**Product: lockable jewellery and watch box with a glazed lid and a drawer**

**Who and why**
- For owners of two good watches and some small jewellery, who keep them on a dressing table.
- They want to see the watches with the box shut, and to have them stand up facing them when it is open.

**What it holds**
- Two watches: cases up to 50 mm across and 12 mm thick, 200 g each, on closed bracelets for wrists of 150 to 180 mm. Leave 5 mm of air above them.
- The watches stay at whatever angle the owner lets go of them.
- A bangle up to 80 mm across, and loose coins that a fingertip can pick up.
- A drawer with 16 places at least 30 mm square and two strap places at least 140 x 20 mm. All are fully reachable when it is open. It carries 1 kg and pulls with 2 to 8 N.

**Size and mass**
- At most 300 mm wide, 140 mm high and 330 mm deep over everything that sticks out.
- The open lid needs no more than 80 mm behind the box.
- At most 4 kg empty.

**Security and handling**
- One turn of one key secures lid and drawer.
- Locked, either resists a pull of 50 N.
- The lid stays open unaided. With the box held down, it takes a push of 30 N at its edge.

**Environment and standards**
- Heated indoor rooms, daily use.
- Nothing in the box may magnetise a watch that meets ISO 764 (6 mT).

**Business**
- 3,000 a year.
- Works cost at most 60 euros; shop price about 200 euros.
- Tooling at most 25,000 euros in all.
- Covered outside and lined inside, with no raw edges in sight.

The designer's answer:

## What the brief fixes

The watches set the height. They lie under the glass when the box is shut and stand up when it is open, so they need a moving carrier above the drawer. Four loads matter:

- **Locked lid.** 50 N at the front edge, 267 mm from the hinge pins, puts 50 x 267 / 256 = 52 N on a catch at the front wall. A jerk is worse, so I design for 100 N there.
- **Watches.** Two of 200 g at 110 mm from a pivot give 0.4 x 9.81 x 0.11 = 0.43 N m. Carrier and arm bring it to about 0.6 N m.
- **Open lid.** 30 N at 267 mm is 8 N m on the hinge screws.
- **Drawer.** 1 kg inside, and a 50 N pull when locked.

## Choices that shape the box

| Question | Chosen | Weighed against it |
|---|---|---|
| Showing the watches | Padded bolster on a folding arm | A fixed flat cushion never faces the owner; a fixed upright one hides the dials from above |
| Holding the angle | Bought torque hinge | A prop holds only at its steps |
| Securing the drawer | Pin pressed down by the shut lid | A lock in the drawer needs a second turn of a key |
| Carcass | Boards under imitation leather | Moulded body and lid need two large tools, which I expect to use up the 25,000 euros |
| Drawer slides | Polyethylene tape, 1 mm | Ball slides of 12.7 mm a side make the box about 21 mm wider, for only 1 kg; the drawer's pull calls for them all the same, as the check shows |

## Stacking drawer, bolster and glass

From the table up, the drawer opening runs from 7 to 43 mm and the deck to 49 mm. The folded bolster lies between 64 and 91.7 mm. The glass starts at 115.5 mm and the top is at 124 mm. That leaves 23.8 mm over the bolster for a watch of 12 mm and its air, and nearly 14 mm below it for clasps.

In plan, the bolster takes the rear 136 mm. In front, a 44 mm block carries the hinge between two wells 95.5 mm square: one for a bangle, one with a spherical dish about 75 mm across, from which coins slide up to the finger.

## A bolster that stands up

The bolster is 160 mm long. A pine core, 5 mm of foam and a soft sleeve make a girth of 80 + 2 x 3.14 x 13.5 = 165 mm, mid-range for the wrists. The 4 mm steel post sinks into the foam's underside. It is 24 mm wide, which leaves about 68 mm for each watch.

The hinge is rated 0.8 N m. With a spread of 20 % the weakest gives 0.64, little above the 0.6 needed. The post's heel meets the end of a slot in the block at 90 degrees. M4 screws run through the block into tee nuts in the deck.

## One key for two openings

A lever lock sits in the front rail. The key lifts a brass lever off a stump, then slides a 3 mm bolt 4 mm sideways, 3.3 mm over the toe of a hook on the lid.

The shut lid also presses a 3 mm pin down before a brass keeper in the drawer front, overlapping it by 4.5 mm. If the drawer is ajar, the pin lands on the keeper, so the lid presses through a sprung plunger. That gives way from 2.4 N and takes at most about 3.4 N, less than the roughly 4.5 N that the lid weighs there. Pushed home later, the drawer lifts the pin on a 30 degree ramp and locks.

## Lid travel and hinge screws

The lid is 39 mm high above its pins. Stopped at 95 degrees it reaches 39 cos 5 + 267 sin 5 = 62 mm behind the box; at 110 degrees it would need 128 mm. At 95 degrees its weight lies behind the pins and keeps it open.

The 30 N push puts roughly 240 to 300 N on each hinge screw, six to a wall. They enter the edges of the rear walls, so those walls are plywood, with screws of 2.5 x 25.

## A drawer that comes out far enough

The cells are 37 mm square and the strap places 160 x 27 mm. A travel of 175.5 mm brings the last cell 2.5 mm past the box's face. The tray runs on nearly 80 mm behind the cells, so 65 mm stay guided. A pull on one knob, 71.5 mm off centre, wedges below 2 x 0.2 x 71.5 = 29 mm at a friction of 0.2.

A pine block fills that rear bay and carries the stop screw, whose head runs in a groove under the deck to a rubber buffer. No magnet holds the drawer home: two of 12 x 2 mm at the rear would put more than 6 mT on a watch laid against the outside of the back wall. The tape's drag holds it, about 1.5 N empty, so with the lid up it slides open at a tilt of about 11 degrees. It must be pushed fully home by hand, as the keeper clears the pin by only 0.5 mm.

## Making 3,000 a year

| Pieces | Material | Process and what it asks |
|---|---|---|
| Side walls, front rail, deck, frame, drawer boards | MDF | Router and saw; stock thicknesses, grooves that run out or have round ends |
| Rear walls, lid front, stand block, tray back | Plywood | Router; they take screws or knocks on their edges |
| Bolster core, bay block | Pine | Router; lighter than MDF |
| Outer wraps | Imitation leather 0.5 mm | Stretched, trimmed in place and turned in under the linings; rounded edges, and a rebate 0.5 mm deep inside the rims |
| Linings, small covers | Satin, card, felt | Cut flat, folded, glued; room for cloth in every fit |
| Key, lock case, escutcheon | Zinc | Die cast and plated; draft, even walls |
| Bolt, lever, plate, strike, keeper | Brass C260 | Laser, drill; strike also bent |
| Post | Steel S355 | Laser, drill, tap, plate |
| Pin, plunger, knobs | Brass C360 | Turned from bar |

Bought: toughened 3 mm glass, stop hinges, torque hinge, slide tape, inserts, bushes and screws. The cost aim decides for MDF and imitation leather over solid wood and hide. The tooling limit keeps casting dies to the small zinc pieces.

## Order of assembly

1. Fit tee nuts and buffer to the deck. Glue back, rail and side walls round it, add tape and floor, then wrap, line and add the plinth.
2. Build, grease and rivet the lock; screw it in.
3. Add the covered partitions, stand block and scoop.
4. Build the drawer and slide it in. Fit the stop screw through the deck and cover the hole with a felt dot.
5. Drop in the pin's spring and the pin; glue the bush over them.
6. Screw the finished stand down from above.
7. Build and glaze the lid, fit plunger and strike, and hinge it. Glue on the escutcheon with the lid shut.

## Check against the brief

| Target | Verdict |
|---|---|
| Size | Met: 264 wide, or 285 with ball slides, of 300; 124 high of 140; 296 deep of 330 over key and hinges |
| Room behind | Met: 62 mm of 80 |
| Mass | To be worked out again: 3.25 kg design mass, 3.5 kg by estimate; ball slides, the wider box and the lid's stay must fit into the 0.5 kg left |
| Watch size and air | Met: 68 mm each for 50, 23.8 mm high for 12 + 5 = 17 |
| Wrists 150 to 180 mm | To be tested: at 150 the foam must squeeze to about half; at 180 the bracelet is 15 mm slack, and if the watch slips round, the foam must be thicker and softer |
| Watches stay at any angle | To be tested: 0.64 against 0.6 N m with the weakest hinge, which leaves only 0.04 for wear, so a stronger make must be sought |
| Bangle and coins | Met: 95.5 mm well for 80, dish 75 mm across and only 15 mm deep |
| Drawer places and reach | Met: 16 of 37 mm square for 30, two of 160 x 27 mm for 140 x 20, the last 2.5 mm clear of the face |
| 1 kg in the drawer | To be tested on the 3 mm bottom |
| Drawer pull 2 to 8 N | Missed: about 1.5 N running empty; with 1 kg about 1.5 + 0.2 x 9.81 = 3.5 N at the start and 11 N at the end, there nearly double on one knob. Ball slides with a felt brake must replace the tape, in a low make, as the usual 45 mm height won't go into the 36 mm under the deck: 264 + 21 = 285 mm wide, with pull (catch included), mass and cost to be worked out again. A sprung nylon catch must also hold the drawer home |
| One key turn | Met with the drawer home; missed with it ajar, so the nylon catch must also pull it in over the last few millimetres |
| 50 N on locked lid | To be tested: screws in wood decide it |
| 50 N on locked drawer | To be tested: the MDF round the pin decides it |
| Lid stays open | Met: at 95 degrees its middle lies 19.5 cos 5 + 133.5 sin 5 = 31 mm behind the pins |
| 30 N on open lid | To be tested |
| ISO 764 | Met: there is no magnet in the box |
| Covered and lined, no raw edges | Met: the wraps go on before the liners and turn 6 mm down beneath them, as wraps that ended at the rims would show their 0.5 mm cut edges with the lid up. Satin covers the stand's block under and round the hinge, and 6 mm down into the heel's slot; deeper down, and on the low step under barrel and post, where the satin ends at the slot's edge, the slot is painted to match |
| Daily use in heated rooms | To be tested: wear of lock, torque hinge, and the felt brake and nylon catch that the drawer still needs |
| Works cost, tooling | Not costed; boards, imitation leather and small dies serve them, but parts, labour and the zinc dies must be priced against 60 and 25,000 euros before release |

I accept one trade-off: the drawer opens only with the lid up. Three things I can't accept: a drawer more than 0.5 mm out stays unlocked until pushed home, though the key turns; the lid has no damper; and pushing it past its stop tips an unheld box at about 8 N. A fluid-damped stay, whose drag fades as the lid slows, must brake it before it traps fingers. Only about 4.5 - 3.4 = 1.1 N, the difference of two estimates, is left to shut the lid against the plunger, so that must be tested with the stay fitted. Feet 30 mm out behind, about all that the depth allows, would add only 32 x 33 / 351 = 3 N against tipping, so the pane is toughened, as float glass breaks into blades, and the fall must be tested. The tipping itself stays open: the buyer must be asked what push an unheld box has to bear.

The model that follows has neither this stay nor the drawer's ball slides, felt brake and nylon catch. Their places and forces must be worked out before release.

design.py (build123d, millimetres) builds the pieces and their assembly, and ends with product, the parts list, where each made piece names the folder of its shop programs. Its other words: bodies: what moves as one, the first standing still; joins: how the copies of a body hold; joints: a tree, each at 0 in the pose drawn; after: joints that move first; holds_by: the pair that keeps a setting, or hand, or load; stops: copies that meet at the end of a range; followers: pushed along until they touch; springs: their two ends; order: each copy with the way it comes from, and how far; show: about six seconds of the product at work; slack: loose by nature, but captive; pushed: stays until it is moved on; in_place: wound, tied or threaded where it sits; carries: the load of its use; yearly: how many are made in a year; spec: the ratings, loads, sizes and flows of such a product. Part 1 of 2:

FILE: design.py
"""Leather-covered watch and jewellery box: glazed lid, lever lock, folding watch stand and drawer."""
from math import cos, radians, sin, tan

from build123d import *


# Carcass
WIDTH, DEPTH, HEIGHT = 264, 267, 124
SKIN = 0.5  # imitation leather and cloth
CORNER = 10  # upright corners of the core
WALL, BOARD, THIN = 12, 6, 3  # stock sheets
LINER = 1.5  # satin on padded card, drawn as one layer
FIT, SLACK, SEAT_CORNER, MORTISE_CORNER = 0.2, 0.6, 1.6, 2.6  # SLACK comes off what is cut to drop in between two faces
TONGUE, HOUSING = 4, 3  # depth of the corner joints, and of the grooves for floor and deck
CORE_W, CORE_D = WIDTH - 2 * SKIN, DEPTH - 2 * SKIN
INNER_W, INNER_D = CORE_W - 2 * WALL, CORE_D - 2 * WALL
LINED_W, LINED_D = INNER_W - 2 * LINER, INNER_D - 2 * LINER
BASE_Z, RAIL_Z, JOINT_Z, FRAME_Z = 4, 43, 85, 114.5
FLOOR_Z, DECK_Z = BASE_Z + THIN, RAIL_Z + BOARD
RIM_Z, LID_Z = JOINT_Z - SKIN, JOINT_Z + SKIN
BODY_H, RAIL_H, LID_H = RIM_Z - BASE_Z, RIM_Z - RAIL_Z, FRAME_Z - SKIN - LID_Z
PLINTH_INSET, PLINTH_CORNER, PLINTH_EDGE = 2, 10, 2
PLINTH_W, PLINTH_D = CORE_W - 2 * PLINTH_INSET, CORE_D - 2 * PLINTH_INSET
MOUTH_W, MOUTH_H = INNER_W - 2 * SKIN, RAIL_Z - FLOOR_Z - 2 * SKIN  # drawer opening, over the leather
MOUTH_Z = (FLOOR_Z + RAIL_Z) / 2
MOUTH_FLAP, TURN_IN, TRIM = 10.5, 6, 6  # turn-ins of the drawer opening, and of the rims and the heel's slot; thickness of the templates to which a wrap is trimmed

# Top frame and glazing
FRAME_INSET, FRAME_EDGE, WINDOW_EDGE, WINDOW_CORNER = 1.5, 6, 1, 2
FRAME_W, FRAME_D, FRAME_T = CORE_W - 2 * FRAME_INSET, CORE_D - 2 * FRAME_INSET, HEIGHT - SKIN - FRAME_Z
WINDOW_W, WINDOW_D = 211, 215
PANE_T, PANE_LAP, PANE_ROOM = 3, 6, 1.5
TAPE_W, TAPE_T = 5, 1  # foam tape of 1.5, squeezed
REBATE_W, REBATE_D = WINDOW_W + 2 * (PANE_LAP + PANE_ROOM), WINDOW_D + 2 * (PANE_LAP + PANE_ROOM)
REBATE_T = TAPE_T + PANE_T + SKIN
TURN_UNDER, STRIP_W = 7, 13.5  # of the frame's cover; glazing strips
SLIT = 0.4  # in the cover, at the window's corners
STRIP_Z = FRAME_Z - BOARD

# Stop hinges, 50 long
HINGE_X, HINGE_L, HINGE_W, HINGE_T, HINGE_HEEL, LID_ANGLE = 65, 50, 10, 3, 2.75, 95
HINGE_KNUCKLE, HINGE_PIN, HINGE_SCREW_IN, HINGE_PITCH, HINGE_ROOM = 4.8, 2.4, 6.2, 19, 0.3
HINGE_SEAT_W = HINGE_W - SKIN + HINGE_ROOM
HINGE_SCREWS = [(side * HINGE_X + k * HINGE_PITCH, HINGE_SCREW_IN - SKIN) for side in (-1, 1) for k in (-1, 0, 1)]
HINGE_PILOT, HINGE_PILOT_DEPTH = 1.8, 21  # for wood screws 2.5 x 25, which take the lid's leverage at its stop
LONG_PILOT, LONG_PILOT_DEPTH, LONG_CLEAR, LONG_HEAD = 1.7, 15, 2.8, 5  # for wood screws 2.5 x 16
SHORT_PILOT, SHORT_PILOT_DEPTH, SHORT_CLEAR, SHORT_HEAD = 1.4, 9, 2.2, 4  # for wood screws 2 x 10

# Escutcheon, key and tag
RING_D, RING_INLAY_D, RING_T, RING_EDGE, RING_GAP = 37, 26, 2.5, 0.8, 0.5
RING_DROP, KEY_DROP = 5, 8.5  # centres below the lid joint
RING_Z, KEY_Z = JOINT_Z - RING_DROP, JOINT_Z - KEY_DROP
PEG_D, PEG_L, PEG_HOLE_DEPTH, PEG_X, UPPER_PEG_Y, LOWER_PEG_Y = 3, 3, 3, 9, 10.5, -8
PEG_HOLE = 3.3  # the arcs are lined up in wet glue with the lid shut
KEYHOLE_D, KEYHOLE_W, KEYHOLE_L = 5, 3, 6
SHANK_D, BOW_R, BOW_WIRE, BOW_OUT = 3.6, 5.8, 2.8, 19
TIP_D, BIT_R, BIT_T, KEY_LEAD = 2.4, 5, 2, 0.4
TAG_W, TAG_L, TAG_T, TAG_GAP, TAG_CORNER = 14, 36, 1.5, 0.1, 2
STRAP_W, LOOP_R, STRAP_BEND, TAG_SWING = 4, 1.9, 30, 55
STRAP_REACH = LOOP_R + 2 * TAG_T  # from the loop's centre to that of the neck's bend, square to the strap
STRAP_RUN = (STRAP_REACH * cos(radians(STRAP_BEND)) - 2 * TAG_T - TAG_GAP / 2) / sin(radians(STRAP_BEND))
TAG_DROP = STRAP_REACH * sin(radians(STRAP_BEND)) + STRAP_RUN * cos(radians(STRAP_BEND))
STITCH_L, STITCH_W, STITCH_PITCH, STITCH_IN = 2, 0.3, 3, 2

# Lever lock, seen from inside the box with the key's axis as origin; it is greased before it is riveted shut
CASE_W, CASE_H, CASE_T, CASE_FLOOR, CASE_WALL = 52, 21, 6.5, 1.6, 1.3
CASE_Y = KEY_DROP - CASE_H / 2
BRASS_T, BOLT_T, LOCK_PLAY, GATE_PLAY, DRAFT, WARD_LEAD = 1.5, 3, 0.1, 0.3, 3, 0.7
THROW, BOLT_LOW, BOLT_LEAD, TALON_LOW, TALON_KNEE, SLOT_OVER = 4, 3, 0.6, 2.1, 3.5, 0.6
WARD_R, WARD_W, WARD_L = SHANK_D / 2 + LOCK_PLAY, BIT_T + 4 * LOCK_PLAY, BIT_R + 3 * LOCK_PLAY
PIVOT_X, PIVOT_Y, PIVOT_D = -9, 1.5, 2.5
STUMP_X, STUMP_Y, STUMP_D, STUMP_L, STUMP_HOLE = 10, -0.5, 2, 6, 1.98
LEVER_LIFT, LEVER_TAIL_Y, TOOTH_L = 8.5, -3.5, 1.4  # the lift in degrees
SPRING_X, SPRING_D, SPRING_WIRE, SPRING_FREE = -19.6, 3, 0.3, 10
SPRING_Y = KEY_DROP - CASE_H + CASE_WALL
SPRING_L = LEVER_TAIL_Y - SPRING_Y
RIVETS, RIVET_D, RIVET_HEAD = [(side * 15.4, -9.5) for side in (-1, 1)], 2.4, 3.6
PLATE_W, PLATE_H = 94, 22
LOCK_SCREWS = [(side * x, 0) for side in (-1, 1) for x in (32, 42)]  # above the upper level's fittings: the lock unscrews and lifts out
HOOK_X, HOOK_W, HOOK_TOE, HOOK_L, HOOK_PLAY, HOOK_BEND = -21, 6, 5, 9, 0.7, 1.6
BOLT_NOSE = HOOK_X + HOOK_W / 2 + HOOK_TOE + HOOK_PLAY - THROW
HOOK_THROAT = KEY_DROP - BOLT_LOW + SKIN
STRIKE_L, STRIKE_W, STRIKE_T, STRIKE_PITCH, STRIKE_IN = 30, 9, 2, 19, 5.2  # its middle lies STRIKE_IN from the wall's inner face
STRIKE_BEND_Y = STRIKE_IN - HOOK_PLAY - STRIKE_T - HOOK_BEND
STRIKE_SEAT_L, STRIKE_SEAT_W = STRIKE_L + SLACK, STRIKE_IN + STRIKE_W / 2 + FIT

# Upper level
UPPER_H, BLOCK_W = 22, 44  # stock sheet; the stand block is routed thinner by SKIN, for its cloth
WELL = (LINED_W - BLOCK_W) / 2 - SKIN
WELL_X, WELL_Y = (LINED_W - WELL) / 2, (WELL - LINED_D) / 2
PARTITION_L, PARTITION_Y = WELL - SLACK, WELL_Y + WELL / 2 + BOARD + 2 * SKIN
STAND_WELL = LINED_D / 2 - PARTITION_Y
SCOOP_W, DISH_D, DISH_DEPTH = WELL - 2 * SKIN - SLACK, 76, 15
DISH_R = (DISH_D**2 / 4 + DISH_DEPTH**2) / (2 * DISH_DEPTH)

# Watch stand, on a torque hinge 40 x 40 of 0.8 N m; with two watches of 200 g it needs 0.6
LEAF, LEAF_T, BARREL, BARREL_PIN, BARREL_SPLIT, LEAF_PITCH = 40, 5, 11, 5, 24.8, 25
STAND_Y, STAND_Z, STAND_ANGLE = -52, DECK_Z + UPPER_H + BARREL / 2, 90  # the pivot
WASHER_D, WASHER_BORE, WASHER_T = 9, 4.3, 0.8  # ISO 7089 M4, between leaf and post: they keep the heel off the fixed leaf and its barrel
BOLSTER_Y, BOLSTER_L = 58, 160
BOLSTER_R, BOLSTER_FLAT, FOAM, POST_GAP = 8, 40, 5, 55  # core and padding, and the degrees of it that part for the post
BOLSTER_Z, REACH = DECK_Z + UPPER_H - WASHER_T - FOAM - SKIN, BOLSTER_Y - STAND_Y
SLEEVE_L, SLEEVE_LAP, LAP_STEP, END_SEAM = BOLSTER_L - 4 * SKIN, 10, 1, 6  # the long seam, the run in which it steps out, and the ends' seam allowance
POST_T, POST_W, POST_ROOT, POST_NECK, HEEL_L, HEEL_W = 4, 24, 6, 45, 24.5, 11
BOLSTER_SCREWS, BOLSTER_PILOT_DEPTH = [(x, y) for x in (-6.5, 6.5) for y in (-12, 12)], 12.5
BLOCK_L, BLOCK_STEP, HEEL_ROOM, HEEL_CORNER = PARTITION_Y - SKIN + (LINED_D - SLACK) / 2, -3, 1.5, 4
BLOCK_Y, HEEL_STOP = PARTITION_Y - SKIN - BLOCK_L / 2 - STAND_Y, BARREL / 2 + WASHER_T + POST_T  # from the pivot
REST_L, REST_T = 14, 2
STEP_H = UPPER_H - WASHER_T - POST_T - REST_T  # of the covered block, under the rest
TEE_HOLE, TEE_SEAT, TEE_SINK, STAND_CLEAR = 5.2, 16, 1.2, 5.5  # for tee nuts M4 x 8 and their screws

# Drawer
DRAWER_GAP, KNOB_X = 0.75, 71.5
FRONT_W, FRONT_H = MOUTH_W - 2 * (DRAWER_GAP + SKIN), MOUTH_H - 2 * (DRAWER_GAP + SKIN)
KNOB_D, KNOB_HEAD, KNOB_STEM, KNOB_L, KNOB_INLAY_D, KNOB_BREAK = 12.5, 2.5, 9.5, 10, 9, 0.3
KNOB_THREAD, KNOB_HOLE_DEPTH, KNOB_CLEAR, KNOB_SINK_D, KNOB_SINK = 6.8, 7.6, 3.4, 8, 3.5  # M3
GUIDE_L, GUIDE_W, GUIDE_T, PAD_L, PAD_T, TRAY_PLAY, TRAY_H = 243, 20, 1, 200, 2, 0.5, 33
TRAY_W, TRAY_D = INNER_W - 2 * (GUIDE_T + TRAY_PLAY + SKIN), CORE_D - BOARD - WALL - PAD_T
TRAY_Y, TRAY_Z = BOARD + (TRAY_D - CORE_D) / 2, FLOOR_Z + GUIDE_T
TRAY_IN_W, TRAY_IN_D = TRAY_W - 2 * BOARD, TRAY_D - 2 * BOARD
TRAY_SPAN, END_H, TRAY_LINED = TRAY_IN_W + 2 * HOUSING, TRAY_H - THIN, TRAY_IN_W - 2 * SKIN - FIT
END_KNOB_Y = MOUTH_Z - TRAY_Z - THIN
CELL, CELLS, DIVIDER_H, DIVIDER_T = 37, 4, 21, THIN + 2 * SKIN  # over the cloth
GRID = CELLS * CELL + (CELLS - 1) * DIVIDER_T
CROSSINGS = [(k - (CELLS - 2) / 2) * (CELL + DIVIDER_T) for k in range(CELLS - 1)]
BAY_D = TRAY_IN_D - SKIN - GRID - DIVIDER_T - SLACK  # the block behind the compartments
BAY_Y = TRAY_Y + TRAY_IN_D / 2 - BAY_D

# Drawer stop: a screw's head on the bay block runs in a groove under the deck, up to a rubber buffer
TRAVEL, STOP_Y, STOP_HEAD, STOP_HEAD_H, STOP_HOLE, STOP_COVER_D = 175.5, 100, 7, 4, 8, 14
INSERT_D, INSERT_L, INSERT_PILOT, INSERT_PILOT_DEPTH = 6, 10, 5.9, 12  # drive-in insert nut M4 x 10; its barbs are not drawn
GROOVE_W, GROOVE_CORNER, BUFFER_L = 9, 4, 12
BUFFER_Y = STOP_Y - TRAVEL - STOP_HEAD / 2  # its face
GROOVE_L = STOP_Y + STOP_HOLE - BUFFER_Y + BUFFER_L

# Drawer pin: the shut lid presses it into the drawer's front, so that the key locks both. It stands over a strap divider
PIN_X, PIN_Y, PIN_D, PIN_L, PIN_LIFT = (GRID + DIVIDER_T) / 2, (WALL - CORE_D) / 2, 3, 48, 6
BUSH_D, BUSH_L, PIN_BORE, PIN_HOLE, PIN_SEAT_Z = 6, 4, 6.1, 3.4, 56
CLIP_D, CLIP_T, CLIP_GROOVE, CLIP_SLOT = 4.5, 0.5, 1.9, 0.55  # E-clip DIN 6799
CLIP_Z = RIM_Z - BUSH_L - PIN_LIFT - CLIP_T
PIN_SPRING_D, PIN_SPRING_WIRE, PIN_SPRING_FREE = 4.2, 0.35, 28
POCKET_Z, NOTCH_T = JOINT_Z - PIN_L - 1, 2  # the floor of the pin's pocket, and half its length
KEEPER_T, KEEPER_FOOT_Z, KEEPER_NECK_Z, RAMP_ANGLE = 6, 20, 32, 30
KEEPER_Z, DIVIDER_Z, NOTCH_W = TRAY_Z + TRAY_H + SKIN, TRAY_Z + THIN + LINER + DIVIDER_H + SKIN, KEEPER_T + FIT

# Presser in the lid: it drives the pin with 2.4 N, and gives way at 3.4 N if the drawer is ajar; the lid weighs 4.5 N there
PRESSER_BUSH_D, PRESSER_BUSH_BORE, PRESSER_BUSH_L, PRESSER_BORE, PRESSER_DEPTH = 7, 5, 8, 7.1, 25
PRESSER_D, PRESSER_COLLAR, PRESSER_COLLAR_T, PRESSER_STEM, PRESSER_BREAK = PRESSER_BUSH_BORE - 0.1, 6.5, 1.5, 4.5, 0.3
PRESSER_NOSE, PRESSER_L = SKIN + PRESSER_BUSH_L, SKIN + PRESSER_DEPTH - PIN_LIFT
PRESSER_SPRING_D, PRESSER_SPRING_WIRE, PRESSER_SPRING_FREE = 6, 0.45, 27.5
PRESSER_SPRING_L = PRESSER_DEPTH - PRESSER_BUSH_L - PRESSER_COLLAR_T

LOW = (Align.CENTER, Align.CENTER, Align.MIN)
HIGH = (Align.CENTER, Align.CENTER, Align.MAX)
EDGE = (Align.CENTER, Align.MIN, Align.MIN)


def board(length, height, thickness):
    """A board that lies flat, with its lower edge on the x axis."""
    return Box(length, height, thickness, align=EDGE)


def mat(length, width, thickness):
    with BuildPart() as piece:
        Box(length, width, thickness, align=LOW)
    return piece.part


def strip(length, height, thickness):
    with BuildPart() as piece:
        board(length, height, thickness)
    return piece.part


def disc(diameter, thickness, bore=0):
    with BuildPart() as piece:
        Cylinder(diameter / 2, thickness, align=LOW)
        if bore:
            Hole(bore / 2)
    return piece.part


def pad(length, width, corner, height, edge):
    """A slab with round corners and a rounded top edge."""
    with BuildPart() as slab:
        with BuildSketch():
            RectangleRounded(length, width, corner)
        extrude(amount=height)
        fillet(slab.edges().group_by(Axis.Z)[-1], edge)
    return slab.part


def saddle(length, height, thickness):
    """Cloth that is folded over the top edge of such a board, and glued down both faces."""
    with BuildPart() as cloth:
        with BuildSketch(Plane.YZ), Locations((0, thickness / 2)):
            RectangleRounded(2 * (height + SKIN), thickness + 2 * SKIN, 2 * SKIN)
            offset(amount=-SKIN, mode=Mode.SUBTRACT)
            Rectangle(2 * height, 2 * thickness, align=(Align.MIN, Align.CENTER), mode=Mode.INTERSECT)
        extrude(amount=length / 2, both=True)
    return cloth.part


# Walls lie on their outer face, with the lower edge on the x axis.
def flap_seat(length, height):
    """A rebate inside the rim, where the wrap's turn-in lies flush under the liner. The lid's rim is its lower edge."""
    with Locations((0, 0 if height == LID_H else height - TURN_IN, WALL - SKIN)):
        Box(length, TURN_IN, SKIN, align=EDGE, mode=Mode.SUBTRACT)


def side_blank(height):
    with BuildPart() as wall:
        board(CORE_D, height, WALL)
        fillet(wall.edges().filter_by(Axis.Y).group_by(Axis.Z)[0], CORNER)
        with Locations((0, 0, WALL - TONGUE)), GridLocations(INNER_D + BOARD, 0, 2, 1):
            Box(BOARD, height, TONGUE, align=EDGE, mode=Mode.SUBTRACT)  # corner grooves
        flap_seat(INNER_D, height)
    return wall.part


def cross_blank(height):
    with BuildPart() as wall:
        board(INNER_W, height, WALL)
        with Locations((0, 0, WALL - BOARD + FIT)):
            board(INNER_W + 2 * (TONGUE - FIT), height, BOARD - FIT)  # tongues
        flap_seat(INNER_W, height)
    return wall.part


def housing(length, y, width):
    with Locations((0, y, WALL - HOUSING)):
        Box(length, width, HOUSING, align=EDGE, mode=Mode.SUBTRACT)


def hinged_wall(height, rim):
    """A rear wall with the hinges' recesses and pilots in its rim, a plane through its outer edge."""
    with BuildPart() as wall:
        add(cross_blank(height))
        with BuildSketch(rim), GridLocations(2 * HINGE_X, 0, 2, 1):
            RectangleRounded(HINGE_L + 2 * HINGE_ROOM, 2 * HINGE_SEAT_W, SEAT_CORNER)
        extrude(amount=SKIN - HINGE_T, mode=Mode.SUBTRACT)
        with Locations(rim.offset(SKIN - HINGE_T)), Locations(*[(x, y * rim.y_dir.Z) for x, y in HINGE_SCREWS]):
            Hole(HINGE_PILOT / 2, HINGE_PILOT_DEPTH)
    return wall.part


def keyhole(grow=0):
    with BuildSketch() as hole:
        Circle(KEYHOLE_D / 2 + grow)
        with Locations((0, (KEYHOLE_W / 2 - KEYHOLE_L) / 2)):
            SlotCenterToCenter(KEYHOLE_L - KEYHOLE_W / 2, KEYHOLE_W + 2 * grow, rotation=90)
    return hole.sketch


def peg_holes(y):
    with Locations((0, y)), GridLocations(2 * PEG_X, 0, 2, 1):
        Hole(PEG_HOLE / 2, PEG_HOLE_DEPTH)


def make_side_wall():
    with BuildPart() as wall:
        add(side_blank(BODY_H))
        housing(INNER_D, 0, THIN)
        housing(INNER_D, RAIL_Z - BASE_Z, BOARD + FIT)
    return wall.part


def make_back_wall():
    with BuildPart() as wall:
        add(hinged_wall(BODY_H, Plane((0, BODY_H, 0), x_dir=(1, 0, 0), z_dir=(0, 1, 0))))
        housing(CORE_W, 0, THIN)
        housing(CORE_W, RAIL_Z - BASE_Z, BOARD + FIT)
    return wall.part


def make_front_rail():
    key = KEY_Z - RAIL_Z
    with BuildPart() as rail:
        add(cross_blank(RAIL_H))
        housing(CORE_W, 0, BOARD + FIT)
        with BuildSketch(Plane.XY.offset(WALL)):  # lock mortise
            with Locations((0, key + KEY_DROP)):
                RectangleRounded(CASE_W + 2 * FIT, 2 * (CASE_H + FIT), MORTISE_CORNER)
        extrude(amount=-CASE_T - FIT, mode=Mode.SUBTRACT)
        with BuildSketch():
            with Locations((0, key)):
                add(keyhole(FIT))
        extrude(amount=WALL, mode=Mode.SUBTRACT)
        with Locations((0, key, WALL)), Locations(*LOCK_SCREWS):
            Hole(SHORT_PILOT / 2, SHORT_PILOT_DEPTH)
        with Locations(Location((-PIN_X, RAIL_H, WALL / 2), (-90, 0, 0))):
            CounterBoreHole(PIN_HOLE / 2, PIN_BORE / 2, RIM_Z - PIN_SEAT_Z)
        peg_holes(RING_Z + LOWER_PEG_Y - RAIL_Z)
    return rail.part


def make_lid_side():
    return side_blank(LID_H)


def make_lid_back():
    return hinged_wall(LID_H, Plane.XZ)


def make_lid_front():
    with BuildPart() as wall:
        add(cross_blank(LID_H))
        with BuildSketch(Plane.XZ):  # strike recess
            with Locations((HOOK_X, WALL)):
                RectangleRounded(STRIKE_SEAT_L, 2 * STRIKE_SEAT_W, SEAT_CORNER)
        extrude(amount=SKIN - STRIKE_T, mode=Mode.SUBTRACT)
        with Locations(Plane.XZ.offset(SKIN - STRIKE_T)), Locations((HOOK_X, WALL - STRIKE_IN)), GridLocations(STRIKE_PITCH, 0, 2, 1):
            Hole(LONG_PILOT / 2, LONG_PILOT_DEPTH)
        with Locations((-PIN_X, 0, WALL / 2)), Locations(Plane.XZ):
            Hole(PRESSER_BORE / 2, PRESSER_DEPTH)
        peg_holes(RING_Z + UPPER_PEG_Y - LID_Z)
    return wall.part

def make_floor():
    housed = HOUSING - FIT
    with BuildPart() as floor:
        with BuildSketch() as plan:
            Rectangle(INNER_W + 2 * housed, INNER_D + 2 * housed)
            with Locations((0, -CORE_D / 2)):  # the sill of the drawer opening
                Rectangle(INNER_W, WALL, align=(Align.CENTER, Align.MIN))
            fillet(plan.vertices().group_by(Axis.Y)[1].sort_by(Axis.X)[1:3], 2)
        extrude(amount=THIN)
    return floor.part


def stop_groove():
    with BuildSketch() as groove, Locations((0, BUFFER_Y - BUFFER_L)):
        RectangleRounded(GROOVE_W, GROOVE_L, GROOVE_CORNER, align=(Align.CENTER, Align.MIN))
    return groove.sketch


def make_deck():
    with BuildPart() as deck:
        Box(INNER_W + 2 * (HOUSING - FIT), INNER_D + 2 * (HOUSING - FIT), BOARD, align=LOW)
        with BuildSketch(), Locations((0, STAND_Y - LEAF_PITCH / 2)):  # the tee nuts' flanges lie flush
            SlotCenterToCenter(LEAF_PITCH, TEE_SEAT)
        extrude(amount=TEE_SINK, mode=Mode.SUBTRACT)
        with Locations((0, STAND_Y - LEAF_PITCH / 2)), GridLocations(LEAF_PITCH, 0, 2, 1):
            Hole(TEE_HOLE / 2)
        extrude(stop_groove(), HOUSING, mode=Mode.SUBTRACT)
        with Locations((0, STOP_Y)):
            Hole(STOP_HOLE / 2)
    return deck.part

def make_stop_buffer():
    """Fills the front end of the groove."""
    with BuildPart() as buffer:
        with BuildSketch() as plan:
            Rectangle(GROOVE_W - FIT, BUFFER_L, align=(Align.CENTER, Align.MAX))
            fillet(plan.vertices().group_by(Axis.Y)[0], GROOVE_CORNER)
        extrude(amount=HOUSING)
    return buffer.part


def make_plinth():
    return pad(PLINTH_W, PLINTH_D, PLINTH_CORNER, THIN, PLINTH_EDGE)


def make_plinth_cover():
    with BuildPart() as cover:
        add(pad(PLINTH_W + 2 * SKIN, PLINTH_D + 2 * SKIN, PLINTH_CORNER + SKIN, THIN + SKIN, PLINTH_EDGE + SKIN))
        add(make_plinth(), mode=Mode.SUBTRACT)
    return cover.part


# A wrap is an oversize band, laid round its core, stretched and pleated over the rims and then trimmed in place.
# Its skived lap in the middle of the rear lies flush and is not drawn
def walls(low, high, grow):
    with BuildPart() as core:
        with BuildSketch(Plane.XY.offset(low - grow)):
            RectangleRounded(CORE_W + 2 * grow, CORE_D + 2 * grow, CORNER + grow)
        extrude(amount=high - low + 2 * grow)
        fillet(core.edges().filter_by(Plane.XY), SKIN + grow)
        if not grow:  # the rebates for the turn-ins, inside either rim; the flaps part at the corners
            with BuildSketch(Plane.XY.offset(JOINT_Z)):
                Rectangle(INNER_W + 2 * SKIN, INNER_D - SLACK)
                Rectangle(INNER_W - SLACK, INNER_D + 2 * SKIN)
                Rectangle(INNER_W, INNER_D, mode=Mode.SUBTRACT)
            extrude(amount=SKIN + TURN_IN, both=True, mode=Mode.SUBTRACT)
    return core.part


def body_core(grow=0):
    with BuildPart() as core:
        add(walls(BASE_Z, RIM_Z, grow))
        with Locations((0, -CORE_D / 2, MOUTH_Z)):
            Box(MOUTH_W + 2 * (SKIN - grow), 2 * MOUTH_FLAP, MOUTH_H + 2 * (SKIN - grow), mode=Mode.SUBTRACT)
        fillet(core.faces().sort_by(Axis.Y)[0].inner_wires()[0].edges(), SKIN + grow)
    return core.part


def lid_core(grow=0):
    return walls(LID_Z, LID_Z + LID_H, grow)


def rim_trims(hidden_z, peg_y):
    """Where both wraps end: inside either rim, round the hinges and round the ring's pegs."""
    with BuildPart() as trims:
        with Locations((0, 0, hidden_z)):
            Box(INNER_W, INNER_D, TRIM)
        with Locations((0, 0, JOINT_Z)):
            Box(INNER_W, INNER_D, TRIM)
            with Locations((0, DEPTH / 2)), GridLocations(2 * HINGE_X, 0, 2, 1):
                Box(HINGE_L + 2 * HINGE_ROOM, 2 * (HINGE_W + HINGE_ROOM), 2 * HINGE_T)
        with Locations(Location((0, -CORE_D / 2, RING_Z + peg_y), (90, 0, 0))), GridLocations(2 * PEG_X, 0, 2, 1):
            Cylinder(PEG_HOLE / 2, TRIM)
    return trims.part


def body_trims():
    with BuildPart() as trims:
        add(rim_trims(BASE_Z, LOWER_PEG_Y))
        with Locations((0, -INNER_D / 2, JOINT_Z)):
            Box(CASE_W + 2 * FIT, 2 * (CASE_T + FIT), 3 * TRIM)  # through the turn-in too
        with Locations((PIN_X, PIN_Y, JOINT_Z)):
            Cylinder(PIN_BORE / 2, TRIM)
        with Locations((PIN_X, PIN_Y, RAIL_Z - SKIN)):
            Cylinder(PIN_BORE / 2, 4 * SKIN)
        with Locations((0, -CORE_D / 2, MOUTH_Z)):
            Box(MOUTH_W, 2 * MOUTH_FLAP + TRIM, MOUTH_H)
        with BuildSketch(Plane.XZ.offset(CORE_D / 2)), Locations((0, KEY_Z)):
            add(keyhole(FIT))
        extrude(amount=TRIM / 2, both=True)
    return trims.part


def lid_trims():
    with BuildPart() as trims:
        add(rim_trims(LID_Z + LID_H, UPPER_PEG_Y))
        with Locations((-HOOK_X, -INNER_D / 2, JOINT_Z)):
            Box(STRIKE_SEAT_L, 2 * STRIKE_SEAT_W, 3 * TRIM)  # through the turn-in too
        with Locations((PIN_X, PIN_Y, JOINT_Z)):
            Cylinder(PRESSER_BORE / 2, TRIM)
    return trims.part


def covering(core, trims):
    with BuildPart() as leather:
        add(core(SKIN))
        add(core(), mode=Mode.SUBTRACT)
        add(trims, mode=Mode.SUBTRACT)
    return leather.part


def make_body_wrap():
    return covering(body_core, body_trims())


def make_lid_wrap():
    return covering(lid_core, lid_trims())


def frame(grow=0):
    """The top frame's covered part, grown all round."""
    with BuildPart() as ring:
        with Locations((0, 0, SKIN - grow)):
            add(pad(FRAME_W + 2 * grow, FRAME_D + 2 * grow, CORNER - FRAME_INSET + grow, FRAME_T - SKIN + 2 * grow, FRAME_EDGE + grow))
        if grow:
            fillet(ring.edges().group_by(Axis.Z)[0], grow)
        with BuildSketch():
            RectangleRounded(WINDOW_W - 2 * grow, WINDOW_D - 2 * grow, WINDOW_CORNER - grow)
        extrude(amount=2 * FRAME_T, mode=Mode.SUBTRACT)
        fillet(ring.faces().sort_by(Axis.Z)[-1].inner_wires()[0].edges(), WINDOW_EDGE + grow)
        with BuildSketch():  # the pane's rebate
            RectangleRounded(REBATE_W - 2 * grow, REBATE_D - 2 * grow, MORTISE_CORNER - grow)
        extrude(amount=REBATE_T - grow, mode=Mode.SUBTRACT)
    return ring.part


def frame_land(below=0):
    """The bare underside between the cover's turn-unders, by which the frame is glued on"""
    with BuildPart() as land:
        with BuildSketch(Plane.XY.offset(SKIN)):
            RectangleRounded(FRAME_W - 2 * TURN_UNDER, FRAME_D - 2 * TURN_UNDER, CORNER - FRAME_INSET - TURN_UNDER)
            RectangleRounded(REBATE_W, REBATE_D, MORTISE_CORNER, mode=Mode.SUBTRACT)
        extrude(amount=-SKIN - below)
    return land.part


def make_top_frame():
    with BuildPart() as ring:
        add([frame(), frame_land()])
    return ring.part


def make_frame_cover():
    """Stretched over the frame and tucked under it. The window's flaps are slit at the corners and turned into the rebate, where they bed the pane."""
    with BuildPart() as cover:
        add(covering(frame, frame_land()))
        for i in -1, 1:
            with Locations(*[Location((i * WINDOW_W / 2, j * WINDOW_D / 2, FRAME_T), (0, 0, 45 * i * j)) for j in (-1, 1)]):
                Box(4 * PANE_LAP, SLIT, FRAME_T, align=HIGH, mode=Mode.SUBTRACT)
    return cover.part


def make_pane():
    return mat(WINDOW_W + 2 * PANE_LAP, WINDOW_D + 2 * PANE_LAP, PANE_T)


def make_glazing_tape():
    with BuildPart() as tape:
        with BuildSketch():
            Rectangle(WINDOW_W + 2 * PANE_LAP, WINDOW_D + 2 * PANE_LAP)
            offset(amount=-TAPE_W, mode=Mode.SUBTRACT)
        extrude(amount=TAPE_T)
    return tape.part


def glazing_strip(side):
    with BuildPart() as bead:
        with BuildSketch():
            Trapezoid(side - FIT, STRIP_W, 45, align=(Align.CENTER, Align.MIN))
        extrude(amount=BOARD)
    return bead.part


def make_glazing_strip():
    return glazing_strip(INNER_W)


def make_side_glazing_strip():
    return glazing_strip(INNER_D)


def make_glazing_liner():
    with BuildPart() as liner:
        with BuildSketch():
            Rectangle(INNER_W - SLACK, INNER_D - SLACK)
            Rectangle(INNER_W - 2 * STRIP_W, INNER_D - 2 * STRIP_W, mode=Mode.SUBTRACT)
        extrude(amount=LINER)
    return liner.part


def make_wall_liner():
    return strip(INNER_W - SLACK, RIM_Z - DECK_Z, LINER)


def make_lock_liner():
    with BuildPart() as liner:
        add(make_wall_liner())
        with Locations((0, RIM_Z - DECK_Z)):
            Box(PLATE_W + 1, 2 * PLATE_H + 1, 2 * LINER, mode=Mode.SUBTRACT)
    return liner.part


def make_lid_liner():
    return strip(INNER_W - SLACK, STRIP_Z - LINER - LID_Z, LINER)


def make_stand_liner():
    with BuildPart() as liner:
        Box(LINED_W - SLACK, STAND_WELL - SLACK, LINER, align=LOW)
        with Locations((0, STOP_Y - PARTITION_Y - STAND_WELL / 2)):
            Hole(STOP_HOLE / 2)
    return liner.part


def make_well_liner():
    return mat(WELL - SLACK, WELL - SLACK, LINER)


def make_partition():
    return strip(PARTITION_L, UPPER_H, BOARD)


def make_partition_cover():
    return saddle(PARTITION_L, UPPER_H, BOARD)


def scoop(grow=0):
    with BuildPart() as block:
        Box(SCOOP_W + 2 * grow, SCOOP_W + 2 * grow, UPPER_H + grow, align=LOW)
        with Locations((0, 0, UPPER_H - DISH_DEPTH + DISH_R)):
            Sphere(DISH_R - grow, rotation=(90, 0, 0), mode=Mode.SUBTRACT)
    return block.part


def make_coin_scoop():
    return scoop()


def make_scoop_cover():
    with BuildPart() as cover:
        add(scoop(SKIN))
        add(scoop(), mode=Mode.SUBTRACT)
    return cover.part


# The lock. Its pieces lie as seen from inside the box, with the bolt thrown and the case's front at z = 0. The box stands unlocked.
def case_block():
    with BuildPart() as block:
        with BuildSketch(Plane.XY.offset(CASE_T)), Locations((0, CASE_Y)):
            RectangleRounded(CASE_W, CASE_H, 2.5)
        extrude(amount=-CASE_T, taper=DRAFT)
    return block.part


def ward_lead():
    """A funnel that leads the key into the ward."""
    with BuildPart() as funnel:
        Cone(WARD_R + WARD_LEAD, WARD_R, WARD_LEAD, align=LOW)
        with BuildSketch():
            Rectangle(WARD_W + 2 * WARD_LEAD, WARD_L + WARD_LEAD, align=(Align.CENTER, Align.MAX))
        extrude(amount=WARD_LEAD, taper=45)
    return funnel.part


def make_lock_case(riveted=True):
    cavity, mouth = CASE_T - CASE_FLOOR, HOOK_W + HOOK_TOE + 2 * HOOK_PLAY
    with BuildPart() as case:
        add(case_block())
        with BuildSketch(Plane.XY.offset(CASE_FLOOR)), Locations((0, CASE_Y)):
            RectangleRounded(CASE_W - 2 * CASE_WALL, CASE_H - 2 * CASE_WALL, 0.6)
        extrude(amount=cavity, taper=-DRAFT, mode=Mode.SUBTRACT)
        fillet(case.faces().filter_by(Plane.XY).sort_by(Axis.Z)[1].edges(), 0.3)
        with Locations((PIVOT_X - 0.5, KEY_DROP - CASE_WALL, CASE_FLOOR)):  # a ledge backs the wall that takes the lid's pull
            Box(6, 2, BRASS_T, align=LOW)
        with Locations((HOOK_X + (HOOK_TOE - FIT) / 2, KEY_DROP - HOOK_L, CASE_FLOOR)):  # a pad, which runs into both walls, keeps the hook in the bolt's plane
            Box(mouth + FIT, HOOK_L - CASE_WALL + FIT, BRASS_T, align=EDGE)
        with BuildSketch(Plane.YZ.offset(HOOK_X + HOOK_TOE / 2)), Locations((KEY_DROP, CASE_FLOOR)):  # the hook's mouth, with a ramp on to the pad
            Polygon((-BRASS_T, BRASS_T), (0, 0), (0, cavity), (-BRASS_T, cavity), align=None)
        extrude(amount=mouth / 2, both=True, mode=Mode.SUBTRACT)
        add(ward_lead(), mode=Mode.SUBTRACT)
        with BuildSketch():
            Circle(WARD_R)
            Rectangle(WARD_W, WARD_L, align=(Align.CENTER, Align.MAX))
            with Locations((STUMP_X + THROW / 2, STUMP_Y)):  # guide slot, whose ends stop the bolt
                SlotOverall(THROW + STUMP_D + 2 * SLOT_OVER, STUMP_D + 2 * FIT)
            with Locations((SPRING_X, SPRING_Y)):  # the spring's bed
                Rectangle(SPRING_D, SPRING_L, align=(Align.CENTER, Align.MIN))
        extrude(amount=CASE_T, mode=Mode.SUBTRACT)
        with Locations((PIVOT_X, PIVOT_Y, CASE_FLOOR)):  # carries the lever, and the bolt above it
            Cylinder(PIVOT_D / 2, cavity - LOCK_PLAY, align=LOW)
        with Locations(*[(x, y, CASE_FLOOR) for x, y in RIVETS]):
            Cone(2.25, 2.15, cavity, align=LOW)
            Cylinder(RIVET_D / 2, cavity + BRASS_T + (0 if riveted else 0.35), align=LOW)
        if riveted:
            with Locations(*[(x, y, CASE_T + BRASS_T) for x, y in RIVETS]):
                Cone(RIVET_D / 2, RIVET_HEAD / 2, (RIVET_HEAD - RIVET_D) / 2, align=HIGH)
    return case.part


def make_lock_plate():
    with BuildPart() as plate:
        with BuildSketch():
            with Locations((0, RIM_Z - KEY_Z - PLATE_H / 2)):
                RectangleRounded(PLATE_W, PLATE_H, 1)
            Circle(TIP_D / 2 + LOCK_PLAY, mode=Mode.SUBTRACT)
        extrude(amount=BRASS_T)
        with Locations((0, 0, BRASS_T)):
            with Locations(*LOCK_SCREWS):
                CounterSinkHole(SHORT_CLEAR / 2, SHORT_HEAD / 2, counter_sink_angle=90)
            with Locations(*RIVETS):
                CounterSinkHole((RIVET_D + LOCK_PLAY) / 2, RIVET_HEAD / 2, counter_sink_angle=90)
    return plate.part


def make_bolt():
    top, tail, foot = KEY_DROP - CASE_WALL - FIT, STUMP_X + 3, STUMP_Y - 3
    flank = BIT_R / sin(radians(45)) - THROW / 2 - FIT  # where the talon's flanks, at 45 degrees, would meet
    with BuildPart() as bolt:
        with BuildSketch():
            Polygon((BOLT_NOSE, BOLT_LOW + BOLT_LEAD), (BOLT_NOSE + BOLT_LEAD, BOLT_LOW), (PIVOT_X + 2, BOLT_LOW), (PIVOT_X + 2, TALON_LOW), (STUMP_X - 3, TALON_LOW),
                    (STUMP_X - 3, foot), (tail, foot), (tail, top), (BOLT_NOSE, top), align=None)
            with Locations((-THROW / 2, 0)):  # the talon, in which the key's bit works; its flanks lead the bit in
                Rectangle(2 * (flank - TALON_KNEE), 2 * (BIT_R + 2 * FIT), mode=Mode.SUBTRACT)
                RegularPolygon(flank, 4, mode=Mode.SUBTRACT)
            with Locations((STUMP_X, STUMP_Y)):
                Circle(STUMP_HOLE / 2, mode=Mode.SUBTRACT)
        extrude(amount=BOLT_T)
    return bolt.part


def make_lever():
    rest, tooth, tip = STUMP_Y + STUMP_D / 2, THROW - STUMP_D - 2 * GATE_PLAY, STUMP_X + THROW + 1.5
    with BuildPart() as lever:
        with BuildSketch():
            Polygon((PIVOT_X, PIVOT_Y), (-5.5, PIVOT_Y), (-2.7, 3), (3, 2.2), (6, rest), (tip, rest), (tip, 2.2), (3, 4.8), (-3, 5.6), (PIVOT_X, 4.4), align=None)
            with Locations(Pos(PIVOT_X, PIVOT_Y) * Rot(0, 0, -LEVER_LIFT) * Pos(-PIVOT_X, -PIVOT_Y)):  # the belly, which the bit lifts
                Circle(BIT_R, mode=Mode.SUBTRACT)
            with Locations((STUMP_X + THROW / 2, rest)):  # the tooth, which holds the stump at either end
                Rectangle(tooth, 2 * TOOTH_L)
            with Locations((SPRING_X, LEVER_TAIL_Y)):  # the tail, with a tang in the spring
                Rectangle(1.4, 4)
            Polygon((SPRING_X - 1.5, LEVER_TAIL_Y), (PIVOT_X - 2, LEVER_TAIL_Y), (PIVOT_X + 1, PIVOT_Y - 2), (PIVOT_X, PIVOT_Y), (PIVOT_X - 3, LEVER_TAIL_Y + 2),
                    (SPRING_X - 1.5, LEVER_TAIL_Y + 2), align=None)
            with Locations((PIVOT_X, PIVOT_Y)):
                Circle(3)
                Circle(PIVOT_D / 2 + LOCK_PLAY, mode=Mode.SUBTRACT)
        extrude(amount=BRASS_T)
    return lever.part


def make_lever_spring():
    return disc(SPRING_D, SPRING_L, SPRING_D - 2 * SPRING_WIRE)


def strike_plate():
    with BuildSketch() as plate:
        RectangleRounded(STRIKE_L, STRIKE_W, 1.5)
        with Locations((0, STRIKE_BEND_Y - 1)):  # reliefs beside the hook
            RectangleRounded(HOOK_W + 2 * STRIKE_T, STRIKE_W, 0.9, align=(Align.CENTER, Align.MIN), mode=Mode.SUBTRACT)
            Rectangle(HOOK_W, 1, align=(Align.CENTER, Align.MIN))
    return plate.sketch


def hook():
    """The strike's hook, from the end of its bend down to the toe that catches under the bolt."""
    stem, toe = HOOK_W / 2, -HOOK_W / 2 - HOOK_TOE
    with BuildSketch() as outline:
        Polygon((stem, -HOOK_BEND), (-stem, -HOOK_BEND), (-stem, -HOOK_THROAT), (toe, -HOOK_THROAT), (toe, -HOOK_L), (stem, -HOOK_L), align=None)
        fillet(outline.vertices().group_by(Axis.Y)[0], 1.2)
    return outline.sketch


def make_strike():
    with BuildPart() as strike:
        extrude(strike_plate(), amount=STRIKE_T)
        with Locations(Plane.XY.reverse()), GridLocations(STRIKE_PITCH, 0, 2, 1):
            CounterSinkHole(LONG_CLEAR / 2, LONG_HEAD / 2, counter_sink_angle=90)
        with BuildSketch(Plane.YZ), Locations((STRIKE_BEND_Y, -HOOK_BEND)):
            Circle(HOOK_BEND + STRIKE_T)
            Circle(HOOK_BEND, mode=Mode.SUBTRACT)
            Rectangle(5, 5, align=Align.MIN, mode=Mode.INTERSECT)
        extrude(amount=HOOK_W / 2, both=True)
        with BuildSketch(Plane.XZ.offset(-STRIKE_BEND_Y - HOOK_BEND)):
            add(hook())
        extrude(amount=-STRIKE_T)
    return strike.part


def make_key():
    """Lies along y through the box's front face, with the bit down."""
    back = WALL + SKIN
    with BuildPart() as key:
        with BuildSketch():
            Polygon((0, BOW_R - BOW_OUT), (SHANK_D / 2 - 0.6, BOW_R - BOW_OUT), (SHANK_D / 2, BOW_R - BOW_OUT + 2), (SHANK_D / 2, back - LOCK_PLAY - KEY_LEAD),
                    (SHANK_D / 2 - KEY_LEAD, back - LOCK_PLAY), (TIP_D / 2, back - LOCK_PLAY), (TIP_D / 2, back + BRASS_T - 0.6), (TIP_D / 2 - 0.4, back + BRASS_T - FIT), (0, back + BRASS_T - FIT), align=None)
        revolve(axis=Axis.Y)
        with Locations(Location((0, -BOW_OUT, 0), (0, 90, 0))):
            Torus(BOW_R, BOW_WIRE / 2)
        with BuildPart() as bit:
            with BuildSketch(Plane.XZ.offset(LOCK_PLAY - back)), Locations((0, (BIT_T / 2 - BIT_R) / 2)):
                SlotCenterToCenter(BIT_R - BIT_T / 2, BIT_T, rotation=90)
            extrude(amount=CASE_T - CASE_FLOOR - 3 * LOCK_PLAY)
            chamfer(bit.edges().group_by(Axis.Y)[-1], KEY_LEAD)
    return key.part

def make_drawer_pin():
    with BuildPart() as pin:
        with BuildSketch(Plane.XZ), Locations((0, -PIN_L / 2)):  # both ends are domed
            SlotOverall(PIN_L, PIN_D, rotation=90)
            split(bisect_by=Plane.YZ)
        revolve(axis=Axis.Z)
        with Locations((0, 0, CLIP_Z - JOINT_Z)):
            add(disc(PIN_D, CLIP_SLOT, CLIP_GROOVE), mode=Mode.SUBTRACT)
    return pin.part


def make_pin_spring():
    return disc(PIN_SPRING_D, CLIP_Z - PIN_SEAT_Z, PIN_SPRING_D - 2 * PIN_SPRING_WIRE)


def make_presser():
    """Its collar rests on the bush, and its stem guides the spring and ends the stroke."""
    with BuildPart() as presser:
        Cylinder(PRESSER_D / 2, PRESSER_NOSE, align=LOW)
        Cylinder(PRESSER_STEM / 2, PRESSER_L, align=LOW)
        with Locations((0, 0, PRESSER_NOSE)):
            Cylinder(PRESSER_COLLAR / 2, PRESSER_COLLAR_T, align=LOW)
        ends = presser.edges().filter_by(GeomType.CIRCLE).sort_by(Axis.Z)
        chamfer([ends[0], ends[-1]], PRESSER_BREAK)
    return presser.part


def make_presser_spring():
    return disc(PRESSER_SPRING_D, PRESSER_SPRING_L, PRESSER_SPRING_D - 2 * PRESSER_SPRING_WIRE)

def stitches():
    """Start and end of each stitch, across the tag and down from its top."""
    along, across = round((TAG_L - 2 * STITCH_IN) / STITCH_PITCH), round((TAG_W - 2 * STITCH_IN) / STITCH_PITCH)
    down = [TAG_L / 2 + (k - (along - 1) / 2) * STITCH_PITCH for k in range(along)]
    over = [(k - (across - 1) / 2) * STITCH_PITCH for k in range(across)]
    side, half = TAG_W / 2 - STITCH_IN, STITCH_L / 2
    return ([((u, v - half), (u, v + half)) for u in (-side, side) for v in down]
            + [((u - half, v), (u + half, v)) for v in (STITCH_IN - 0.5, TAG_L - STITCH_IN + 0.5) for u in over])


def make_key_tag():
    """Two leaves, back to back, and the strap that loops round the key's bow at the origin."""
    with BuildPart() as tag:
        with BuildSketch(Plane.YZ.offset(TAG_GAP / 2)), Locations((0, -TAG_DROP - TAG_L / 2)):
            RectangleRounded(TAG_W, TAG_L, TAG_CORNER)
        extrude(amount=TAG_T)
        with BuildSketch(Plane.YZ.offset(TAG_GAP / 2 + TAG_T)):
            for (u0, v0), (u1, v1) in stitches():
                with Locations(((u0 + u1) / 2, -TAG_DROP - (v0 + v1) / 2)):
                    Rectangle(u1 - u0 + STITCH_W, v1 - v0 + STITCH_W)
        extrude(amount=-STITCH_W, mode=Mode.SUBTRACT)
        mirror(about=Plane.YZ)
        with BuildSketch(Plane.XZ):
            with BuildLine():
                for face in 0, TAG_T:
                    neck = JernArc((TAG_GAP / 2 + face, -TAG_DROP), (0, 1), 2 * TAG_T - face, -STRAP_BEND)
                    run = PolarLine(neck @ 1, STRAP_RUN, 90 - STRAP_BEND)
                    loop = JernArc(run @ 1, run % 1, LOOP_R + face, 180 + 2 * STRAP_BEND)
                    run = PolarLine(loop @ 1, STRAP_RUN, STRAP_BEND - 90)
                    JernArc(run @ 1, run % 1, 2 * TAG_T - face, -STRAP_BEND)
                for side in -1, 1:
                    Line((side * TAG_GAP / 2, -TAG_DROP), (side * (TAG_GAP / 2 + TAG_T), -TAG_DROP))
            make_face()
        extrude(amount=STRAP_W / 2, both=True)
    return tag.part


# The escutcheon lies on its back, with the ring's centre as origin.
def ring_part(keep, peg_y):
    side = 1 if keep == Keep.TOP else -1
    with BuildPart() as ring:
        with BuildSketch(Plane.XZ):
            Polygon((0, 0), (RING_D / 2, 0), (RING_D / 2 - 0.1, RING_EDGE), (RING_INLAY_D / 2 + 0.6, RING_T), (RING_INLAY_D / 2, RING_T),
                    (RING_INLAY_D / 2, RING_T - SKIN), (0, RING_T - SKIN), align=None)
        revolve(axis=Axis.Z)
        split(bisect_by=Plane((0, RING_DROP + side * RING_GAP / 2, 0), z_dir=(0, 1, 0)), keep=keep)
        with Locations((0, peg_y)), GridLocations(2 * PEG_X, 0, 2, 1):
            Cone(PEG_D / 2 - 0.1, PEG_D / 2, PEG_L, align=HIGH)
    return ring.part


def inlay(keep):
    side = 1 if keep == Keep.TOP else -1
    with BuildPart() as leather:
        Cylinder(RING_INLAY_D / 2 - 0.1, SKIN, align=LOW)
        split(bisect_by=Plane((0, RING_DROP + side * RING_GAP / 2, 0), z_dir=(0, 1, 0)), keep=keep)
    return leather.part


def with_keyhole(piece):
    with BuildPart() as pierced:
        add(piece)
        with BuildSketch():
            with Locations((0, RING_DROP - KEY_DROP)):
                add(keyhole())
        extrude(amount=RING_T, mode=Mode.SUBTRACT)
    return pierced.part


def make_upper_ring():
    return ring_part(Keep.TOP, UPPER_PEG_Y)


def make_lower_ring():
    return with_keyhole(ring_part(Keep.BOTTOM, LOWER_PEG_Y))


def make_upper_inlay():
    return inlay(Keep.TOP)


def make_lower_inlay():
    return with_keyhole(inlay(Keep.BOTTOM))


# The stand. Block and post have their origin under the pivot; the bolster lies on its underside.
def heel_slot(grow=0):
    """The post's heel swings down in it, and stops against its rear end, which stays bare."""
    with BuildSketch() as slot:
        with Locations((0, HEEL_STOP)):
            RectangleRounded(HEEL_W + 2 * (HEEL_ROOM - grow), HEEL_STOP + HEEL_L + HEEL_CORNER - grow, HEEL_CORNER - grow, align=(Align.CENTER, Align.MAX))
            SlotOverall(HEEL_W + 2 * (HEEL_ROOM + HEEL_CORNER), 2 * HEEL_CORNER, align=(Align.CENTER, Align.MAX))
    return slot.sketch


def block_form(grow=0):
    """The stand block, or grown by its cloth, on which hinge and rest lie."""
    with BuildPart() as block:
        with Locations((0, BLOCK_Y + grow / 2)):
            Box(BLOCK_W + 2 * grow, BLOCK_L + grow, UPPER_H - SKIN + grow, align=LOW)
        with Locations((0, BLOCK_STEP + grow, STEP_H - SKIN + grow)):  # a step for the hinge's barrel, the post and its rest
            Box(2 * BLOCK_W, BLOCK_L, UPPER_H, align=EDGE, mode=Mode.SUBTRACT)
        extrude(heel_slot(grow), UPPER_H, mode=Mode.SUBTRACT)
        with Locations((0, -LEAF_PITCH / 2)), GridLocations(LEAF_PITCH, 0, 2, 1):
            Hole(STAND_CLEAR / 2)  # the tee nuts' ends stand in these
    return block.part


def make_stand_block():
    return block_form()


def make_block_cover():
    """Covers the block's top, step, sides and rear, and is turned a little way down into the heel's slot, though not on the step."""
    with BuildPart() as cloth:
        add(block_form(SKIN))
        add(block_form(), mode=Mode.SUBTRACT)
        extrude(heel_slot(), UPPER_H - TURN_IN, mode=Mode.SUBTRACT)
    return cloth.part


def make_stand_post():
    tip = REACH + BOLSTER_FLAT / 2 - 1
    with BuildPart() as post:
        with BuildSketch() as plan:
            Polygon((0, -HEEL_L), (HEEL_W / 2, -HEEL_L), (HEEL_W / 2, POST_ROOT), (LEAF / 2, POST_ROOT), (LEAF / 2, LEAF / 2), (POST_W / 2, POST_NECK), (POST_W / 2, tip), (0, tip), align=None)
            mirror(about=Plane.YZ)
            fillet(plan.vertices(), 2)
        extrude(amount=POST_T)
        with Locations((0, LEAF_PITCH / 2)), GridLocations(LEAF_PITCH, 0, 2, 1):
            Hole(2)  # M4
        with Locations(Location((0, REACH, 0), (180, 0, 0))), Locations(*BOLSTER_SCREWS):
            CounterSinkHole(LONG_CLEAR / 2, LONG_HEAD / 2, counter_sink_angle=90)
    return post.part


def oval(radius):
    """A section of the bolster, across y and up z."""
    with Locations((0, SKIN + FOAM + BOLSTER_R)):
        SlotCenterToCenter(BOLSTER_FLAT, 2 * radius)


def bolster(radius, length):
    with BuildPart() as roll:
        with BuildSketch(Plane.YZ):
            oval(radius)
        extrude(amount=length / 2, both=True)
    return roll.part


def bolster_layer(radius, thickness, length):
    """Wrapped round the core and the post's end, from a joint under the front, where a notch lets the post out."""
    with BuildPart() as layer:
        add(bolster(radius + thickness, length))
        add(bolster(radius, length), mode=Mode.SUBTRACT)
        with Locations((0, -BOLSTER_FLAT / 2)):
            Box(length, SLACK, BOLSTER_R, align=EDGE, mode=Mode.SUBTRACT)
        with BuildSketch(Plane.YZ), Locations((-BOLSTER_FLAT / 2, SKIN + FOAM + BOLSTER_R)):
            Polygon((0, 0), (-BOLSTER_FLAT * sin(radians(POST_GAP)), -BOLSTER_FLAT * cos(radians(POST_GAP))), (0, -BOLSTER_FLAT), align=None)
        extrude(amount=(POST_W + SLACK) / 2, both=True, mode=Mode.SUBTRACT)
    return layer.part


def make_bolster_core():
    with BuildPart() as core:
        add(bolster(BOLSTER_R, BOLSTER_L - 2 * SKIN))
        with Locations((0, 0, SKIN + FOAM)), Locations(*BOLSTER_SCREWS):
            Hole(LONG_PILOT / 2, BOLSTER_PILOT_DEPTH)
    return core.part


def make_bolster_foam():
    with BuildPart() as foam:
        add(bolster_layer(BOLSTER_R, FOAM, BOLSTER_L - 2 * SKIN))
        Box(POST_W + SLACK, BOLSTER_FLAT, BOLSTER_R, align=LOW, mode=Mode.SUBTRACT)
    return foam.part


def make_bolster_sleeve():
    """Its first end runs on under the bolster, on either side of the post; the second steps out over it, and is lapped and glued."""
    with BuildPart() as sleeve:
        add(bolster_layer(BOLSTER_R + FOAM, SKIN, SLEEVE_L))
        with Locations((0, -BOLSTER_FLAT / 2)):
            Box(SLEEVE_L, SLEEVE_LAP, SKIN, align=EDGE)
            Box(POST_W + SLACK, SLEEVE_LAP, SKIN, align=EDGE, mode=Mode.SUBTRACT)
        with BuildSketch(Plane.YZ), Locations((SLEEVE_LAP - BOLSTER_FLAT / 2, 0)):
            Polygon((-SLEEVE_LAP, 0), (-SLEEVE_LAP, -SKIN), (0, -SKIN), (LAP_STEP, 0), align=None)
        extrude(amount=SLEEVE_L / 2, both=True)
        with BuildSketch(Plane.YZ), Locations((SLEEVE_LAP - BOLSTER_FLAT / 2, 0)):  # inside the step
            Polygon((0, 0), (LAP_STEP, SKIN), (0, SKIN), align=None)
        extrude(amount=SLEEVE_L / 2, both=True, mode=Mode.SUBTRACT)
    return sleeve.part


def end_form(grow=0, below=0):
    with BuildPart() as form:
        with BuildSketch(Plane.XY.offset(grow)):
            oval(BOLSTER_R + FOAM - SKIN + grow)
        extrude(amount=-END_SEAM - SKIN - grow - below)
        fillet(form.edges().group_by(Axis.Z)[-1], SKIN + grow)
    return form.part


def make_bolster_end():
    """A cap whose rim is turned in under the sleeve, where it is glued and stitched to it all round; the thread is not drawn"""
    with BuildPart() as end:
        add(end_form(SKIN))
        add(end_form(), mode=Mode.SUBTRACT)
    return end.part


def make_stand_rest():
    return mat(LEAF, REST_L, REST_T)


# The drawer
def pin_notch(x, y, depth=NOTCH_T):
    """A slot for the drawer pin and its keeper, in the face z = 0; it runs out toward +y from a round end about x, y"""
    with BuildPart() as notch:
        with BuildSketch(), Locations((x, y + TRAY_H / 2)):
            SlotCenterToCenter(TRAY_H, NOTCH_W, rotation=90)
        extrude(amount=depth)
    return notch.part
